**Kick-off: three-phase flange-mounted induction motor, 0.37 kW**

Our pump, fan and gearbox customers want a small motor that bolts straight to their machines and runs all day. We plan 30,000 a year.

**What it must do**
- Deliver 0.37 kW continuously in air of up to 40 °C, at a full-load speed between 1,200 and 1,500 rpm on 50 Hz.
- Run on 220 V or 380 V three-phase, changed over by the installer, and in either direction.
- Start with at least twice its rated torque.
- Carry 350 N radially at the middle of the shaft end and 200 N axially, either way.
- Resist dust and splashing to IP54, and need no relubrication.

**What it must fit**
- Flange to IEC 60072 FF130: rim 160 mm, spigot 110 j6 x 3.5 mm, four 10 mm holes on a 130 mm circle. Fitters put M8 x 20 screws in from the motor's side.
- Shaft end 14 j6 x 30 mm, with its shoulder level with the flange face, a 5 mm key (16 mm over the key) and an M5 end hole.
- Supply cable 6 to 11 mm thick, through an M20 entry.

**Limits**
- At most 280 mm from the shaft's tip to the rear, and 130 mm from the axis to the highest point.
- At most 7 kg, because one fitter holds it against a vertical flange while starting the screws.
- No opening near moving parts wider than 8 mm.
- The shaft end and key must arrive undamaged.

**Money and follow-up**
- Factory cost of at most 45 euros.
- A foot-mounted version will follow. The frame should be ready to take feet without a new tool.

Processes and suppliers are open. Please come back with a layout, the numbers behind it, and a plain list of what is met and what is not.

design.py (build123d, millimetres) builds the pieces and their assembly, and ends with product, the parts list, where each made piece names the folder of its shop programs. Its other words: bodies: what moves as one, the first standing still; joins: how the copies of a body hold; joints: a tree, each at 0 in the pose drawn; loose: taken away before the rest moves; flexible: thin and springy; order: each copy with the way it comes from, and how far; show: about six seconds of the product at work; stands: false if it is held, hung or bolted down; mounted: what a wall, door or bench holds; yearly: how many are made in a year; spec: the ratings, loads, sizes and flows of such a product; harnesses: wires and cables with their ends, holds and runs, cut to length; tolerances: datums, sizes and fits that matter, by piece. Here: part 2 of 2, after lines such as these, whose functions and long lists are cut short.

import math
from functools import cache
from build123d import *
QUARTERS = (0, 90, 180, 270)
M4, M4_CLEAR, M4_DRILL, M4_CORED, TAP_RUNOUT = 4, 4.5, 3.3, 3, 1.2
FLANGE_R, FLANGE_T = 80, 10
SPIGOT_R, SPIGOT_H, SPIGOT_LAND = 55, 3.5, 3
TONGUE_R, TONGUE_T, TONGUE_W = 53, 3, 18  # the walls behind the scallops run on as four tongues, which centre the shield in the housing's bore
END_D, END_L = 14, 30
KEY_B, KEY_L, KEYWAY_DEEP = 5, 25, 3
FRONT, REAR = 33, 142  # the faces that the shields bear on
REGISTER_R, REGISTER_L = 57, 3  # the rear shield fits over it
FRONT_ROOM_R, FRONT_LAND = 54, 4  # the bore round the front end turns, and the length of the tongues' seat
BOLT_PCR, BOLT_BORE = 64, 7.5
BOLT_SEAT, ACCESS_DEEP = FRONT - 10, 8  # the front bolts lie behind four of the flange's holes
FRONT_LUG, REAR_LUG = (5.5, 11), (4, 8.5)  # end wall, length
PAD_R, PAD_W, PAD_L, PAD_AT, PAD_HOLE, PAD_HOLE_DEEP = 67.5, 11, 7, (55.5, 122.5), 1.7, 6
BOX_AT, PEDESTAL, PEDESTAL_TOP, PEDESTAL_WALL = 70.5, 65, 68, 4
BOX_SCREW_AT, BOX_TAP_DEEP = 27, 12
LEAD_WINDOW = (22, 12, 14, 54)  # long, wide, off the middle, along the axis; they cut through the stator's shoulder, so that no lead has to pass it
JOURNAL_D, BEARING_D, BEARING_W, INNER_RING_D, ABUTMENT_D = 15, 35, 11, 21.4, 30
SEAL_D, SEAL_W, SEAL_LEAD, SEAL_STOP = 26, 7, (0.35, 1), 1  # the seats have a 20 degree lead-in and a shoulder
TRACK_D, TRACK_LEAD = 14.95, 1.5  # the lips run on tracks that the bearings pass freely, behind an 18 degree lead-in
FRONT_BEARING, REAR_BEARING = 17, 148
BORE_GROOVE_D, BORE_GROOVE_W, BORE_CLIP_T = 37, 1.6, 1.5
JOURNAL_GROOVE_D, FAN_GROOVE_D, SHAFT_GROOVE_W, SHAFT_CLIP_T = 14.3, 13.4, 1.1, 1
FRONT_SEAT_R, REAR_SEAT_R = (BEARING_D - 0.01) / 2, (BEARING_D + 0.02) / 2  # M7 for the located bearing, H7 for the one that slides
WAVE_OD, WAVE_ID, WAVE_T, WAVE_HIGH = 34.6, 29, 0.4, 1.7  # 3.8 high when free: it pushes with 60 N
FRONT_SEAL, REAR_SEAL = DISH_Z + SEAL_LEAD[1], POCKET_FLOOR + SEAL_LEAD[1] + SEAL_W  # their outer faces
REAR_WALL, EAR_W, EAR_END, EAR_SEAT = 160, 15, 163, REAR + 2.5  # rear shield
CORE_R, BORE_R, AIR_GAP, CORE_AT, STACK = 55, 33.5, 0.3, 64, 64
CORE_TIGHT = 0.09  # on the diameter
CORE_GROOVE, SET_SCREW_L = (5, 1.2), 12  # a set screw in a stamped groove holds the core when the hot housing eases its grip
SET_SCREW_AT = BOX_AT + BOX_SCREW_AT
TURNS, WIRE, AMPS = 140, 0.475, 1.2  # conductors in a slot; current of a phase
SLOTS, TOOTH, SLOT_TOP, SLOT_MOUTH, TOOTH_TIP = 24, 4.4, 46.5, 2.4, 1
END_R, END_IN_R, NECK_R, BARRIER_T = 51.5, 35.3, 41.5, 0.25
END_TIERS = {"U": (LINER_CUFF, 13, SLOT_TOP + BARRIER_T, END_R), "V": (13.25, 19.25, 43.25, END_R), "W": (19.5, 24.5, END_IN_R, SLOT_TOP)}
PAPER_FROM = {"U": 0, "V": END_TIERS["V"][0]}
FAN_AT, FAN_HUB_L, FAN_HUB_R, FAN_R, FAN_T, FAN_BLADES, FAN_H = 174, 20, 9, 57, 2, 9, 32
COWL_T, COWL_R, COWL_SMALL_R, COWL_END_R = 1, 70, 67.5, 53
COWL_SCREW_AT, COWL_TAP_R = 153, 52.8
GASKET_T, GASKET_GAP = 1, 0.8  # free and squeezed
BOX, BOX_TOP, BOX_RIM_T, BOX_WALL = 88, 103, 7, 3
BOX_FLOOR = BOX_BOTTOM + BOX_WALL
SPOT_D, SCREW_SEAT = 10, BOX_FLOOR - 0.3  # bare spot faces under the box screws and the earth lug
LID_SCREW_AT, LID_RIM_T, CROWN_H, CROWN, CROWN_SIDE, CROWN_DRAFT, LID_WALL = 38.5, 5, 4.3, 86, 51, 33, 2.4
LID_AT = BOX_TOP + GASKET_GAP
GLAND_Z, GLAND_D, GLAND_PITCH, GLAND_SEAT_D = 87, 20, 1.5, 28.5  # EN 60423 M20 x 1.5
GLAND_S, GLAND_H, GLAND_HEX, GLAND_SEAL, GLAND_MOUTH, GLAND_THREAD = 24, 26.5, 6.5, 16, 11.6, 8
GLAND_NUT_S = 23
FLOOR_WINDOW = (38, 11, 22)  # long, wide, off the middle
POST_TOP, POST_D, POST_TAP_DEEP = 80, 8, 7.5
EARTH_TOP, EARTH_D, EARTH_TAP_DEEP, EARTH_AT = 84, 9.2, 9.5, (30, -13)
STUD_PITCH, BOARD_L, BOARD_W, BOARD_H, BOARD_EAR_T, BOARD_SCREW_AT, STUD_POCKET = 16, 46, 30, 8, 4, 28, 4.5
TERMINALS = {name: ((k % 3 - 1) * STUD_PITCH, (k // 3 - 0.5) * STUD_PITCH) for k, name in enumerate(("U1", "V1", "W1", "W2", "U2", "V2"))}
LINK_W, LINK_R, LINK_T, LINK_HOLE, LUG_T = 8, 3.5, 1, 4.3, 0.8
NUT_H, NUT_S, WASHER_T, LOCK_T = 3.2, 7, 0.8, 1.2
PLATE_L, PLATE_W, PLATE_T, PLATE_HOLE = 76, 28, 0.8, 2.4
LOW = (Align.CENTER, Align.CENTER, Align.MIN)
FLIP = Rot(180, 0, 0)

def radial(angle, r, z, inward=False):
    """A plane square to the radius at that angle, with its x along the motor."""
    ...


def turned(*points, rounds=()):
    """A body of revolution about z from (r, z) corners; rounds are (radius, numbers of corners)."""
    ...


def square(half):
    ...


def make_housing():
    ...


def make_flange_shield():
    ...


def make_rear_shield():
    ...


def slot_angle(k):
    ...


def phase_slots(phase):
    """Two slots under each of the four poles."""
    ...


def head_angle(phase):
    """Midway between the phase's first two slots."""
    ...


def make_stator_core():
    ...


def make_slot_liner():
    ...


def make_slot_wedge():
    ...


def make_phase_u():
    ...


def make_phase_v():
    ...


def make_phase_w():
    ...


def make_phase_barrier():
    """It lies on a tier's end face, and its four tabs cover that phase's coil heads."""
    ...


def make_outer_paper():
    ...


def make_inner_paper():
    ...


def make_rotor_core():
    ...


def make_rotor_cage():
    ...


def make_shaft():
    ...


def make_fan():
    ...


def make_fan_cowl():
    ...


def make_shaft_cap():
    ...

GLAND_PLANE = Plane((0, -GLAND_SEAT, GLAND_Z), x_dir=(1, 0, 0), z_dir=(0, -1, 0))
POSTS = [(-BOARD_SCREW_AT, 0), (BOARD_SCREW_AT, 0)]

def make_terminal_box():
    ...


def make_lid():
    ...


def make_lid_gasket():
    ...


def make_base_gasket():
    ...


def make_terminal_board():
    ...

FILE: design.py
def make_link():
    with BuildPart() as link:
        with BuildSketch():
            RectangleRounded(STUD_PITCH + LINK_W, LINK_W, LINK_R)
            with GridLocations(STUD_PITCH, 0, 2, 1):
                Circle(LINK_HOLE / 2, mode=Mode.SUBTRACT)
        extrude(amount=LINK_T)
    return link.part


def make_rating_plate():
    with BuildPart() as plate:
        with BuildSketch():
            RectangleRounded(PLATE_L, PLATE_W, 2)
            with GridLocations(PAD_AT[1] - PAD_AT[0], 0, 2, 1):
                Circle(PLATE_HOLE / 2, mode=Mode.SUBTRACT)
        extrude(amount=PLATE_T)
    return plate.part


# ---------------------------------------------------------------- bought parts

def hexagon(s, z, h, turn=0):
    with BuildPart() as part:
        with Locations((0, 0, z)):
            Cylinder(0.578 * s, h, align=LOW)
        chamfer(part.faces().sort_by(Axis.Z)[-1].edges(), 0.06 * s)
        with BuildSketch(Plane.XY.offset(z)):
            RegularPolygon(s / 2, 6, major_radius=False, rotation=turn)
        extrude(amount=h, mode=Mode.INTERSECT)
    return part.part


def make_hex_screw(length):
    with BuildPart() as screw:
        add(hexagon(NUT_S, 0, 2.8))
        with Locations((0, 0, -length)):
            Cylinder(M4 / 2, length, align=LOW)
    return screw.part


def make_cap_screw(length):
    with BuildPart() as screw:
        add(turned((0, -length), (M4 / 2, -length), (M4 / 2, 0), (3.5, 0), (3.5, 3.6), (3.1, 4), (0, 4)))
        with BuildSketch(Plane.XY.offset(4)):
            RegularPolygon(1.5, 6, major_radius=False)
        extrude(amount=-2.2, mode=Mode.SUBTRACT)
    return screw.part


def make_pan_screw(length, d=M4, head=8, high=3.1, point=0.1):
    with BuildPart() as screw:
        add(turned((0, -length), (d / 2 - point, -length), (d / 2, 2 * point - length), (d / 2, 0), (head / 2, 0), (head / 2, high), (0, high), rounds=[(0.55 * high, (5,))]))
        with BuildSketch(Plane.XY.offset(high)):  # cross recess
            Rectangle(d, d / 4)
            Rectangle(d / 4, d)
        extrude(amount=-0.6 * high, mode=Mode.SUBTRACT)
    return screw.part


def make_nut():
    with BuildPart() as nut:
        add(hexagon(NUT_S, 0, NUT_H))
        Hole(M4 / 2)
    return nut.part


def make_ring(bore, outside, wide):
    with BuildPart() as ring:
        Cylinder(outside / 2, wide, align=LOW)
        Hole(bore / 2)
    return ring.part


def make_lock_washer():
    with BuildPart() as washer:
        add(make_ring(4.1, 7, LOCK_T))
        with Locations(Location((3, 0, LOCK_T / 2), (30, 0, 0))):
            Box(3, 0.25, 4 * LOCK_T, mode=Mode.SUBTRACT)
    return washer.part


def make_set_screw():
    with BuildPart() as screw:
        add(turned((0, -SET_SCREW_L), (M4 / 2 - 0.45, -SET_SCREW_L), (M4 / 2, 0.45 - SET_SCREW_L), (M4 / 2, 0), (0, 0)))
        with BuildSketch():
            RegularPolygon(1, 6, major_radius=False)
        extrude(amount=-3.1, mode=Mode.SUBTRACT)
    return screw.part


def make_collar_screw(length):
    with BuildPart() as screw:
        add(make_pan_screw(length, high=3.25))
        Cylinder(5, 1, align=LOW)
    return screw.part


def make_key():
    with BuildPart() as key:
        with BuildSketch():
            SlotOverall(KEY_L, KEY_B)
        extrude(amount=KEY_B)
        chamfer(key.edges().filter_by(Plane.XY), 0.25)
    return key.part


def make_shaft_seal():
    r, h = TRACK_D / 2, (SEAL_D - TRACK_D) / 2
    ring = [(0.93, 0), (1, 0.1), (1, 0.9), (0.93, 1), (0.76, 1), (0.72, 0.95), (0.72, 0.28)]
    lip = [(0.3, 0.28), (0.25, 0.42), (0.3, 0.56), (0.3, 0.76), (0.36, 0.8), (0.36, 0.88), (0.3, 0.95), (0.23, 0.95), (0, 0.72), (0.205, 0.28), (0.22, 0)]
    return turned(*[(r + a * h, b * SEAL_W) for a, b in ring], *[(r + a * SEAL_W, b * SEAL_W) for a, b in lip])


def make_wave_washer():
    wave, turns = (WAVE_HIGH - WAVE_T) / 2, [math.radians(10 * k) for k in range(36)]
    rims = [Edge.make_spline([(d / 2 * math.cos(a), d / 2 * math.sin(a), wave + wave * math.cos(3 * a)) for a in turns], periodic=True) for d in (WAVE_ID, WAVE_OD)]
    with BuildPart() as washer:
        extrude(Face.make_surface_from_curves(*rims), amount=WAVE_T, dir=(0, 0, 1))
    return washer.part


def make_circlip(groove, thick, wide, lug, gap, hole, side):
    """side: 1 for a ring on a shaft, -1 for a ring in a bore."""
    r = groove / 2
    with BuildPart() as ring:
        with BuildSketch():
            with Locations((0, side * 0.2 * wide)):
                Circle(r + side * 0.8 * wide)
            if side < 0:
                Circle(r, mode=Mode.REPLACE)
                with Locations((0, -0.2 * wide)):
                    Circle(r - 0.8 * wide, mode=Mode.SUBTRACT)
            eyes = [(x * (gap / 2 + hole), -math.sqrt((r + side * (lug - hole)) ** 2 - (gap / 2 + hole) ** 2)) for x in (-1, 1)]
            with Locations(*eyes):
                Circle(0.95 * hole)
                Circle(hole / 2, mode=Mode.SUBTRACT)
            Circle(r, mode=Mode.SUBTRACT if side > 0 else Mode.INTERSECT)
            Rectangle(gap, groove, align=(Align.CENTER, Align.MAX), mode=Mode.SUBTRACT)
        extrude(amount=thick)
    return ring.part


def make_gland_body():
    r, top = GLAND_D / 2, 0.66 * GLAND_H
    with BuildPart() as body:
        add(hexagon(GLAND_S, 1, GLAND_HEX - 1))
        add(turned((0, -GLAND_THREAD), (r - 0.7, -GLAND_THREAD), (r, 0.7 - GLAND_THREAD), (r, top), (0, top)))
        with Locations((0, 0, top)):
            CounterBoreHole(GLAND_MOUTH / 2 + 0.5, GLAND_SEAL / 2, top - GLAND_HEX)
    return body.part


def make_gland_seal():
    """The sleeve, shut by a skin until a cable is pushed through, and the ring under the hexagon."""
    r, mouth = GLAND_SEAL / 2 - 0.05, GLAND_MOUTH / 2
    with BuildPart() as seal:
        add(turned((mouth - 0.5, GLAND_HEX), (r, GLAND_HEX), (r, 0.7 * GLAND_H), (mouth - 0.1, 0.93 * GLAND_H), (0, 0.93 * GLAND_H), (0, 0.88 * GLAND_H), (mouth - 0.5, 0.88 * GLAND_H)))
        add(make_ring(GLAND_D + 0.2, GLAND_S, 1))
    return seal.part


def make_gland_nut():
    low, mouth, r = GLAND_HEX + 1, GLAND_MOUTH / 2, 0.49 * GLAND_NUT_S
    with BuildPart() as nut:
        add(hexagon(GLAND_NUT_S, low, 0.7 * GLAND_H - low, turn=30))
        add(turned((0, low), (r, low), (r, GLAND_H), (0, GLAND_H), rounds=[(4.5, (2,))]))
        add(turned((0, low), (GLAND_D / 2 + 0.05, low), (GLAND_D / 2 + 0.05, 0.67 * GLAND_H), (GLAND_SEAL / 2, 0.7 * GLAND_H + 0.1), (mouth, 0.93 * GLAND_H), (mouth, GLAND_H), (0, GLAND_H)), mode=Mode.SUBTRACT)
    return nut.part


# ---------------------------------------------------------------- assembly

MOTOR = Location(Plane((0, 0, FLANGE_R), x_dir=(0, 1, 0), z_dir=(1, 0, 0)))
BOARD_TOP = POST_TOP + BOARD_H
LINK_AT = BOARD_TOP + NUT_H + LUG_T
LID_TOP = LID_AT + LID_RIM_T
BARRIERS_AT = [(z, head_angle(tier)) for tier in "UV" for z in (CORE_AT - END_TIERS[tier][1] - BARRIER_T, CORE_AT + STACK + END_TIERS[tier][1])]
PAPERS_AT = {tier: [(CORE_AT + STACK / 2 + way * (STACK + PAPER_FROM[tier] + END_TIERS[tier][1]) / 2, head_angle(tier) + 45 + a) for way in (-1, 1) for a in QUARTERS] for tier in "UV"}


def along(z, angle=0, r=0):
    return MOTOR * Rot(0, 0, angle) * Pos(r, 0, z)


def in_box(z, x=0, y=0):
    return Pos(BOX_AT + x, y, FLANGE_R + z)


if __name__ == "__main__":
    liner, wedge, barrier, link, seal = make_slot_liner(), make_slot_wedge(), make_phase_barrier(), make_link(), make_shaft_seal()
    inner_ring, outer_ring = make_ring(JOURNAL_D, INNER_RING_D, BEARING_W), make_ring(INNER_RING_D + 0.5, BEARING_D, BEARING_W)
    nut, washer, lock_washer, hex_screw = make_nut(), make_ring(4.3, 9, WASHER_T), make_lock_washer(), make_hex_screw(16)
    front_bolt, rear_bolt, cowl_screw, box_screw = make_cap_screw(25), make_cap_screw(12), make_collar_screw(16), make_pan_screw(12)
    board_screw, plate_screw = make_pan_screw(10), make_pan_screw(4.5, 2.2, 4.2, 1.8, 0.9)
    outer_paper, inner_paper = make_outer_paper(), make_inner_paper()
    gland, studs, corners = in_box(0) * GLAND_PLANE.location, TERMINALS.values(), square(LID_SCREW_AT)
    assembly = Compound(children=[
        MOTOR * make_housing(),  # Housing-1
        MOTOR * make_flange_shield(),  # Flange shield-1
        MOTOR * make_rear_shield(),  # Rear shield-1
        along(CORE_AT) * make_stator_core(),  # Stator core-1
        MOTOR * radial(90, CORE_R - CORE_GROOVE[1] + SET_SCREW_L, SET_SCREW_AT).location * make_set_screw(),  # Stator screw-1
        *[along(CORE_AT, slot_angle(k)) * liner for k in range(SLOTS)],  # Slot liner
        *[along(CORE_AT, slot_angle(k)) * wedge for k in range(SLOTS)],  # Slot wedge
        along(CORE_AT) * make_phase_u(),  # Winding U-1
        along(CORE_AT) * make_phase_v(),  # Winding V-1
        along(CORE_AT) * make_phase_w(),  # Winding W-1
        *[along(*at) * barrier for at in BARRIERS_AT],  # Phase barrier
        *[along(*at) * outer_paper for at in PAPERS_AT["U"]],  # Outer phase paper
        *[along(*at) * inner_paper for at in PAPERS_AT["V"]],  # Inner phase paper
        MOTOR * make_shaft(),  # Shaft-1
        along(CORE_AT) * make_rotor_core(),  # Rotor core-1
        along(CORE_AT) * make_rotor_cage(),  # Rotor cage-1
        MOTOR * radial(90, END_D / 2 - KEYWAY_DEEP, -END_L / 2).location * make_key(),  # Key-1
        MOTOR * make_shaft_cap(),  # Shaft cap-1
        *[along(z) * inner_ring for z in (FRONT_BEARING, REAR_BEARING)],  # Bearing inner ring
        *[along(z) * outer_ring for z in (FRONT_BEARING, REAR_BEARING)],  # Bearing outer ring
        along(FRONT_BEARING + BEARING_W) * make_circlip(BORE_GROOVE_D, BORE_CLIP_T, 3.4, 5.4, 6.8, 2.5, -1),  # Bore circlip-1
        along(FRONT_BEARING - SHAFT_CLIP_T) * make_circlip(JOURNAL_GROOVE_D, SHAFT_CLIP_T, 2.2, 3.6, 3.3, 1.7, 1),  # Journal circlip-1
        along(REAR_BEARING + BEARING_W) * make_wave_washer(),  # Wave washer-1
        along(FRONT_SEAL) * seal,  # Shaft seal-1
        along(REAR_SEAL) * FLIP * seal,  # Shaft seal-2
        along(FAN_AT) * make_fan(),  # Fan-1
        along(FAN_AT + FAN_HUB_L) * make_circlip(FAN_GROOVE_D, SHAFT_CLIP_T, 2.1, 3.5, 3.3, 1.7, 1),  # Fan circlip-1
        MOTOR * make_fan_cowl(),  # Fan cowl-1
        *[MOTOR * radial(a, COWL_R, COWL_SCREW_AT).location * cowl_screw for a in QUARTERS],  # Cowl screw
        *[along(BOLT_SEAT - LOCK_T, a, BOLT_PCR) * FLIP * front_bolt for a in QUARTERS],  # Front bolt
        *[along(EAR_SEAT + LOCK_T, a, BOLT_PCR) * rear_bolt for a in QUARTERS],  # Rear bolt
        *[along(z, a, BOLT_PCR) * lock_washer for z in (BOLT_SEAT - LOCK_T, EAR_SEAT) for a in QUARTERS],  # Lock washer
        *[along(FRONT + FRONT_LUG[0], a, BOLT_PCR) * nut for a in QUARTERS if a != 90],  # Shield nut
        *[along(REAR - REAR_LUG[0], a, BOLT_PCR) * FLIP * nut for a in QUARTERS],  # Shield nut
        MOTOR * radial(0, PAD_R, sum(PAD_AT) / 2).location * make_rating_plate(),  # Rating plate-1
        *[MOTOR * radial(0, PAD_R + PLATE_T, z).location * plate_screw for z in PAD_AT],  # Plate screw
        in_box(PEDESTAL_TOP - (GASKET_T - GASKET_GAP) / 2) * make_base_gasket(),  # Base gasket-1
        in_box(0) * make_terminal_box(),  # Terminal box-1
        *[in_box(SCREW_SEAT, *at) * lock_washer for at in square(BOX_SCREW_AT)],  # Lock washer
        *[in_box(SCREW_SEAT + LOCK_T, *at) * box_screw for at in square(BOX_SCREW_AT)],  # Box screw
        in_box(POST_TOP) * make_terminal_board(),  # Terminal board-1
        *[in_box(POST_TOP + BOARD_EAR_T, *at) * lock_washer for at in POSTS],  # Lock washer
        *[in_box(POST_TOP + BOARD_EAR_T + LOCK_T, *at) * board_screw for at in POSTS],  # Board screw
        *[in_box(POST_TOP + STUD_POCKET, *at) * FLIP * hex_screw for at in studs],  # Terminal stud
        *[in_box(z, *at) * nut for z in (BOARD_TOP, LINK_AT + LINK_T + WASHER_T + LOCK_T) for at in studs],  # Terminal nut
        *[in_box(LINK_AT, k * STUD_PITCH) * Rot(0, 0, 90) * link for k in (-1, 0, 1)],  # Link
        *[in_box(LINK_AT + LINK_T, *at) * washer for at in studs],  # Terminal washer
        *[in_box(LINK_AT + LINK_T + WASHER_T, *at) * lock_washer for at in studs],  # Lock washer
        in_box(EARTH_TOP, *EARTH_AT) * washer,  # Terminal washer-7
        in_box(EARTH_TOP + WASHER_T, *EARTH_AT) * lock_washer,  # Lock washer-21
        in_box(EARTH_TOP + WASHER_T + LOCK_T, *EARTH_AT) * make_pan_screw(10),  # Earth screw-1
        gland * make_gland_body(),  # Gland body-1
        gland * make_gland_seal(),  # Gland seal-1
        gland * make_gland_nut(),  # Gland nut-1
        in_box(BOX_TOP - (GASKET_T - GASKET_GAP) / 2) * make_lid_gasket(),  # Lid gasket-1
        in_box(LID_AT) * make_lid(),  # Lid-1
        *[in_box(LID_TOP, *at) * washer for at in corners],  # Lid washer
        *[in_box(LID_TOP + WASHER_T, *at) * lock_washer for at in corners],  # Lock washer
        *[in_box(LID_TOP + WASHER_T + LOCK_T, *at) * hex_screw for at in corners],  # Lid screw
    ])

BLUE, ALLOY = "#164f96 paint", "aluminium A380"
CORE_STEEL = "electrical steel M400-50A"
GLAND = "cable gland M20 x 1.5, cable 6 to 11 mm, nylon, IP68"
LEAD_LENGTHS = {"U1": 55, "V1": 65, "W1": 85, "W2": 60, "U2": 60, "V2": 75}
PAPERS = {"U": "Outer phase paper", "V": "Inner phase paper"}
X, BACK, UP = [1, 0, 0], [-1, 0, 0], [0, 0, 1]


def made(folder, material, finish, **more):
    return {"folder": folder, "material": material, "finish": finish, **more}


def copies(name, first, last):
    return [f"{name}-{k}" for k in range(first, last + 1)]


def put(what, way, travel):
    return {"put": [what] if isinstance(what, str) else what, "from": way, "travel": travel}


def outward(angle):
    return [0, round(math.cos(math.radians(angle))), round(math.sin(math.radians(angle)))]


def fit(r, z, band):
    """A round face about the motor's axis, with its band on the diameter as drawn."""
    return {"at": [0, 0, z], "d": round(2 * r, 2), "size": band}


def phase_steps(phase):
    """The inserting tool carries a phase's wedges in with its coils; papers and a barrier then cover its end turns."""
    steps = [put([f"Slot wedge-{k + 1}" for k in phase_slots(phase)], X, 100), {"put": [f"Winding {phase}-1"], "in_place": "wound"}]
    for n, way in enumerate((BACK, X) if phase in PAPERS else ()):
        steps += [put(copies(PAPERS[phase], 4 * n + 1, 4 * n + 4), way, 25), put(f"Phase barrier-{2 * 'UV'.index(phase) + n + 1}", way, 20)]
    return steps


def lead(terminal):
    """A sleeved lead from a phase's end turns, up through the pedestal and the box floor, to its stud."""
    phase, (x, y) = terminal[0], TERMINALS[terminal]
    near, far, _, r = END_TIERS[phase]
    side, off = math.copysign(1, y), LEAD_WINDOW[2]
    start = [CORE_AT - (near + far) / 2 + {"U": -1, "V": 1, "W": 0.5}[phase], side * off, FLANGE_R + math.sqrt(r**2 - off**2)]
    stud = list(TERMINALS).index(terminal) + 1
    return {"name": f"Lead {terminal}", "after": "Board screw-2",
            "ends": {"coil": {"on": f"Winding {phase}-1", "by": "weld", "at": start, "out": UP, "after": f"Winding {phase}-1"},
                     "lug": {"on": f"Terminal stud-{stud}", "by": "ring M4", "at": [BOX_AT + x, y, FLANGE_R + BOARD_TOP + NUT_H], "out": [0, side, 0], "row": UP}},
            "runs": [{"via": ["coil", LEAD_LENGTHS[terminal], [BOX_AT + x, side * (FLOOR_WINDOW[2] + 2), FLANGE_R + BOX_FLOOR + 4], "lug"], "cover": "white sleeve"}],
            "wires": [[terminal, "coil.1", "lug.1", "0.5 mm2 silicone " + {"U": "red", "V": "yellow", "W": "blue"}[phase], AMPS]]}


product = {
    "name": "Three-phase induction motor, IEC 71 B5, 0.37 kW, four poles",
    "yearly": 30000,
    "pieces": {
        "Housing": made("housing", ALLOY, BLUE),
        "Flange shield": made("flange_shield", ALLOY, BLUE),
        "Rear shield": made("rear_shield", ALLOY, BLUE),
        "Stator core": made("stator_core", CORE_STEEL, "grey steel"),
        "Slot liner": made("slot_liner", "polyester film", "white plastic"),
        "Slot wedge": made("slot_wedge", "aramid paper", "#d9cba3 plastic"),
        **{f"Winding {phase}": made(f"phase_{phase.lower()}", "copper winding", "copper") for phase in END_TIERS},
        "Phase barrier": made("phase_barrier", "aramid paper", "#d9cba3 plastic"),
        "Outer phase paper": made("outer_paper", "aramid paper", "#d9cba3 plastic"),
        "Inner phase paper": made("inner_paper", "aramid paper", "#d9cba3 plastic"),
        "Shaft": made("shaft", "steel C45", "bright steel"),
        "Rotor core": made("rotor_core", CORE_STEEL, "grey steel"),
        "Rotor cage": made("rotor_cage", ALLOY, "aluminium"),  # the cage is sized for this alloy: 23 ohm referred, hot
        "Fan": made("fan", "PP", "white plastic"),
        "Fan cowl": made("fan_cowl", "aluminium 5052-O", BLUE),
        "Shaft cap": made("shaft_cap", "LDPE", "#f2c21a plastic"),
        "Terminal box": made("terminal_box", ALLOY, BLUE),
        "Lid": made("lid", ALLOY, BLUE),
        "Base gasket": made("base_gasket", "rubber NBR", "black rubber"),
        "Lid gasket": made("lid_gasket", "rubber NBR", "black rubber"),
        "Terminal board": made("terminal_board", "BMC", "#c9702a plastic"),
        "Link": made("link", "brass C260", "brass"),
        "Rating plate": made("rating_plate", "aluminium 5052-H32", "aluminium"),
        "Bearing inner ring": {"bought": "BEARING 6202"},  # sealed, C3, greased for life; the balls that tie the rings together are not drawn
        "Bearing outer ring": {"bought": "BEARING 6202"},
        "Key": {"bought": "parallel key DIN6885 A 5 x 5 x 25, steel C45", "material": "steel C45", "finish": "bright steel", "grams": 4.7},
        "Shaft seal": {"bought": "rotary shaft seal 15 x 26 x 7, type A, nbr", "material": "rubber", "finish": "black rubber", "grams": 5.5},  # fitted with greased lips
        "Wave washer": {"bought": "wave spring washer for bearing 6202, 34.6 x 29 x 0.4, 60 N", "material": "spring steel", "finish": "bright steel", "grams": 0.9, "flexible": True},
        "Bore circlip": {"bought": "bore circlip DIN 472 35 x 1.5, groove 37 x 1.6", "material": "spring steel", "finish": "blackened spring steel", "grams": 3.3},
        "Journal circlip": {"bought": "shaft circlip DIN 471 15 x 1, groove 14.3 x 1.1", "material": "spring steel", "finish": "blackened spring steel", "grams": 0.7},
        "Stator screw": {"bought": "ISO4026 M4x12"},
        "Fan circlip": {"bought": "shaft circlip DIN 471 14 x 1, groove 13.4 x 1.1", "material": "spring steel", "finish": "blackened spring steel", "grams": 0.7},
        "Lock washer": {"bought": "spring lock washer M4, DIN 7980, square section, 4.1 x 7 x 1.2", "material": "zinc steel", "finish": "zinc steel", "grams": 0.2},
        "Front bolt": {"bought": "ISO4762 M4x25", "finish": BLUE},  # shield bolts and nuts are painted with the assembled motor
        "Rear bolt": {"bought": "ISO4762 M4x12", "finish": BLUE},
        "Shield nut": {"bought": "ISO4032 M4", "finish": BLUE},
        "Cowl screw": {"bought": "pan head screw with collar DIN 967 M4 x 16, locking patch", "material": "zinc steel", "finish": "zinc steel", "grams": 2.8,
                       "threads": [{"male": True, "d": M4, "pitch": 0.7, "from": [0, 0, 0], "to": [0, 0, -16]}]},
        "Plate screw": {"bought": "TAPPING 2.2x4.5"},
        "Box screw": {"bought": "ISO7045 M4x12"},  # on bare seats; they clamp the box's bare sole to the housing
        "Board screw": {"bought": "ISO7045 M4x10"},
        "Earth screw": {"bought": "ISO7045 M4x10", "finish": "brass"},
        "Terminal stud": {"bought": "ISO4017 M4x16", "finish": "brass"},
        "Terminal nut": {"bought": "ISO4032 M4", "finish": "brass"},
        "Terminal washer": {"bought": "ISO7089 M4", "finish": "brass"},
        "Lid washer": {"bought": "ISO7089 M4", "finish": "zinc steel"},
        "Lid screw": {"bought": "ISO4017 M4x16", "finish": "zinc steel"},
        "Gland body": {"bought": GLAND, "material": "pa6", "finish": "white plastic", "grams": 6.5,
                       "threads": [{"male": True, "d": GLAND_D, "pitch": GLAND_PITCH, "from": [0, 0, 1], "to": [0, 0, -GLAND_THREAD]}]},
        "Gland seal": {"bought": GLAND, "material": "rubber", "finish": "black rubber", "grams": 2.1},
        "Gland nut": {"bought": GLAND, "material": "pa6", "finish": "white plastic", "grams": 4.2},
    },
    "tolerances": {  # the registers and the bearing seats keep the air gap even
        "Housing": {"features": [fit(CORE_R, CORE_AT + STACK / 2, [-0.035, 0]),  # 110 M7: it still grips the core when hot
                                 fit(TONGUE_R + 0.01, FRONT + FRONT_LAND / 2, "JS7"), fit(REGISTER_R - 0.01, REAR + REGISTER_L / 2, "js7")]},
        "Stator core": {"features": [fit(CORE_R + CORE_TIGHT / 2, STACK / 2, "js6")]},  # 110 s6
        "Flange shield": {"features": [fit(SPIGOT_R, -SPIGOT_H / 2, [-0.009, 0.013]),  # 110 j6
                                       fit(FRONT_SEAT_R, FRONT_BEARING + BEARING_W / 2, [-0.015, 0.01]),  # 35 M7
                                       fit(TONGUE_R - 0.01, FRONT + REGISTER_L / 2, "js7")]},
        "Rear shield": {"features": [fit(REAR_SEAT_R, REAR_BEARING + BEARING_W / 2, [-0.02, 0.005]),  # 35 H7
                                     fit(REGISTER_R + 0.01, REAR + REGISTER_L / 2, "JS7")]},
        "Shaft": {"features": [fit(END_D / 2, -END_L / 2, [-0.003, 0.008])]},  # IEC 60072, 14 j6
    },
    "bodies": {"frame": ["Housing-1"],
               "rotor": ["Shaft-1", "Rotor core-1", "Rotor cage-1", "Key-1", "Fan-1", "Fan circlip-1", "Journal circlip-1", *copies("Bearing inner ring", 1, 2)],
               "cap": ["Shaft cap-1"]},
    "joins": [
        ["Stator core-1", "Housing-1", "press"], ["Rotor core-1", "Shaft-1", "press"],  # both are shrunk together hot
        ["Rotor cage-1", "Rotor core-1", "overmould"],  # die-cast through the core
        ["Key-1", "Shaft-1", "press"], ["Fan-1", "Shaft-1", "press"],
        *[[ring, "Shaft-1", "press"] for ring in copies("Bearing inner ring", 1, 2)], ["Bearing outer ring-1", "Flange shield-1", "press"],
        ["Shaft seal-1", "Flange shield-1", "press"], ["Shaft seal-2", "Rear shield-1", "press"],
        ["Bore circlip-1", "Flange shield-1", "snap"], ["Journal circlip-1", "Shaft-1", "snap"], ["Fan circlip-1", "Shaft-1", "snap"],
        # the impregnating varnish bonds winding and insulation to the core
        *[[liner, "Stator core-1", "glue"] for liner in copies("Slot liner", 1, SLOTS)],
        *[[f"Slot wedge-{k + 1}", f"Slot liner-{k + 1}", "glue"] for k in range(SLOTS)],
        *[[f"Winding {phase}-1", f"Slot liner-{k + 1}", "glue"] for phase in END_TIERS for k in phase_slots(phase)],
        *[[f"Phase barrier-{k + 1}", f"Winding {'UV'[k // 2]}-1", "glue"] for k in range(4)],
        *[[paper, f"Winding {phase}-1", "glue"] for phase, name in PAPERS.items() for paper in copies(name, 1, 8)],
    ],
    "joints": [{"name": "shaft", "type": "hinge", "on": "frame", "moves": "rotor", "at": [FRONT_BEARING, 0, FLANGE_R], "axis": X},
               {"name": "cap", "type": "slide", "on": "frame", "moves": "cap", "at": [0, 0, FLANGE_R], "axis": BACK, "range": [0, 60], "loose": True}],  # the soft cap grips the shaft end, and is pulled off before use
    "harnesses": [lead(terminal) for terminal in TERMINALS],
    "order": [
        {"put": ["Housing-1"]},
        {"group": "stator", "steps": [
            {"put": ["Stator core-1"]}, put(copies("Slot liner", 1, SLOTS), X, 75),
            # the coils are wound on formers and drawn in through the slot mouths
            *[step for phase in END_TIERS for step in phase_steps(phase)]]},
        put("@stator", X, 115), put("Stator screw-1", UP, 20),  # the groove, which shows at the core's end, is set under the screw
        {"group": "rotor", "steps": [
            {"put": ["Shaft-1"]},
            {"group": "cage", "steps": [{"put": ["Rotor core-1"]}, put("Rotor cage-1", X, 90)]}, put("@cage", X, 160),  # then trued on its journals and balanced
            {"group": "flange", "steps": [{"put": ["Flange shield-1"]}, put(["Bearing inner ring-1", "Bearing outer ring-1"], X, 25), put("Bore circlip-1", X, 15)]},
            put("@flange", BACK, 70), put("Journal circlip-1", BACK, 55), put(["Bearing inner ring-2", "Bearing outer ring-2"], X, 55)]},
        put("@rotor", BACK, 175),
        *[put(f"Shield nut-{k + 1}", outward(a), 12) for k, a in enumerate((0, 180, 270, *QUARTERS))],
        put(copies("Lock washer", 1, 4), BACK, 30), put(copies("Front bolt", 1, 4), BACK, 55),
        {"group": "rear", "steps": [{"put": ["Rear shield-1"]}, put("Shaft seal-2", BACK, 30)]},
        put("Wave washer-1", X, 45), put("@rear", X, 60), put(copies("Lock washer", 5, 8), X, 25), put(copies("Rear bolt", 1, 4), X, 35),
        put("Shaft seal-1", BACK, 50), put("Fan-1", X, 30), put("Fan circlip-1", X, 15), put("Fan cowl-1", X, 70),
        *[put(f"Cowl screw-{k + 1}", outward(a), 20) for k, a in enumerate(QUARTERS)],
        put("Base gasket-1", UP, 15), put("Terminal box-1", UP, 20), put(copies("Lock washer", 9, 12), UP, 35), put(copies("Box screw", 1, 4), UP, 50),
        {"group": "board", "steps": [{"put": ["Terminal board-1"]}, put(copies("Terminal stud", 1, 6), [0, 0, -1], 25), put(copies("Terminal nut", 1, 6), UP, 15)]},
        put("@board", UP, 30), put(copies("Lock washer", 13, 14), UP, 25), put(copies("Board screw", 1, 2), UP, 35),
        put(copies("Link", 1, 3), UP, 15), put(copies("Terminal washer", 1, 7), UP, 30), put(copies("Lock washer", 15, 21), UP, 30), put(copies("Terminal nut", 7, 12), UP, 15),
        put("Earth screw-1", UP, 35), put(["Gland body-1", "Gland seal-1", "Gland nut-1"], [0, -1, 0], 15),
        put("Lid gasket-1", UP, 10), put("Lid-1", UP, 15), put(copies("Lid washer", 1, 4), UP, 10), put(copies("Lock washer", 22, 25), UP, 10), put(copies("Lid screw", 1, 4), UP, 25),
        put("Rating plate-1", outward(0), 10), put(copies("Plate screw", 1, 2), outward(0), 10), put("Key-1", UP, 10), put("Shaft cap-1", BACK, 40),
    ],
    "show": [{"move": {"cap": 60}, "seconds": 1.5}, {"move": {"shaft": 1800}, "seconds": 4.5, "steady": True}],
    "stands": False,
    "mounted": ["Flange shield-1"],
    # The links are set for delta, 220 V and 2.1 A; in star it takes 380 V and 1.2 A. Fuses and overload relay belong to the installation.
    "spec": {"volts": 220, "watts": 370, "ip": 54, "size": [250, 160, None], "grams": 7250,  # watts at the shaft, at 1365 rpm; it draws about 540
             "mates": [["Flange shield-1", "IEC 71 B5 motor"], ["Shaft-1", "keyed shaft 14"]],
             "loads": [{"joint": "shaft", "newton_metres": 6.8}, {"on": "Shaft-1", "newtons": 250, "way": X, "at": [-END_L, 0, FLANGE_R]},
                       {"on": "Shaft-1", "newtons": 400, "way": [0, 0, -1], "at": [-END_L / 2, 0, FLANGE_R]}]},
}
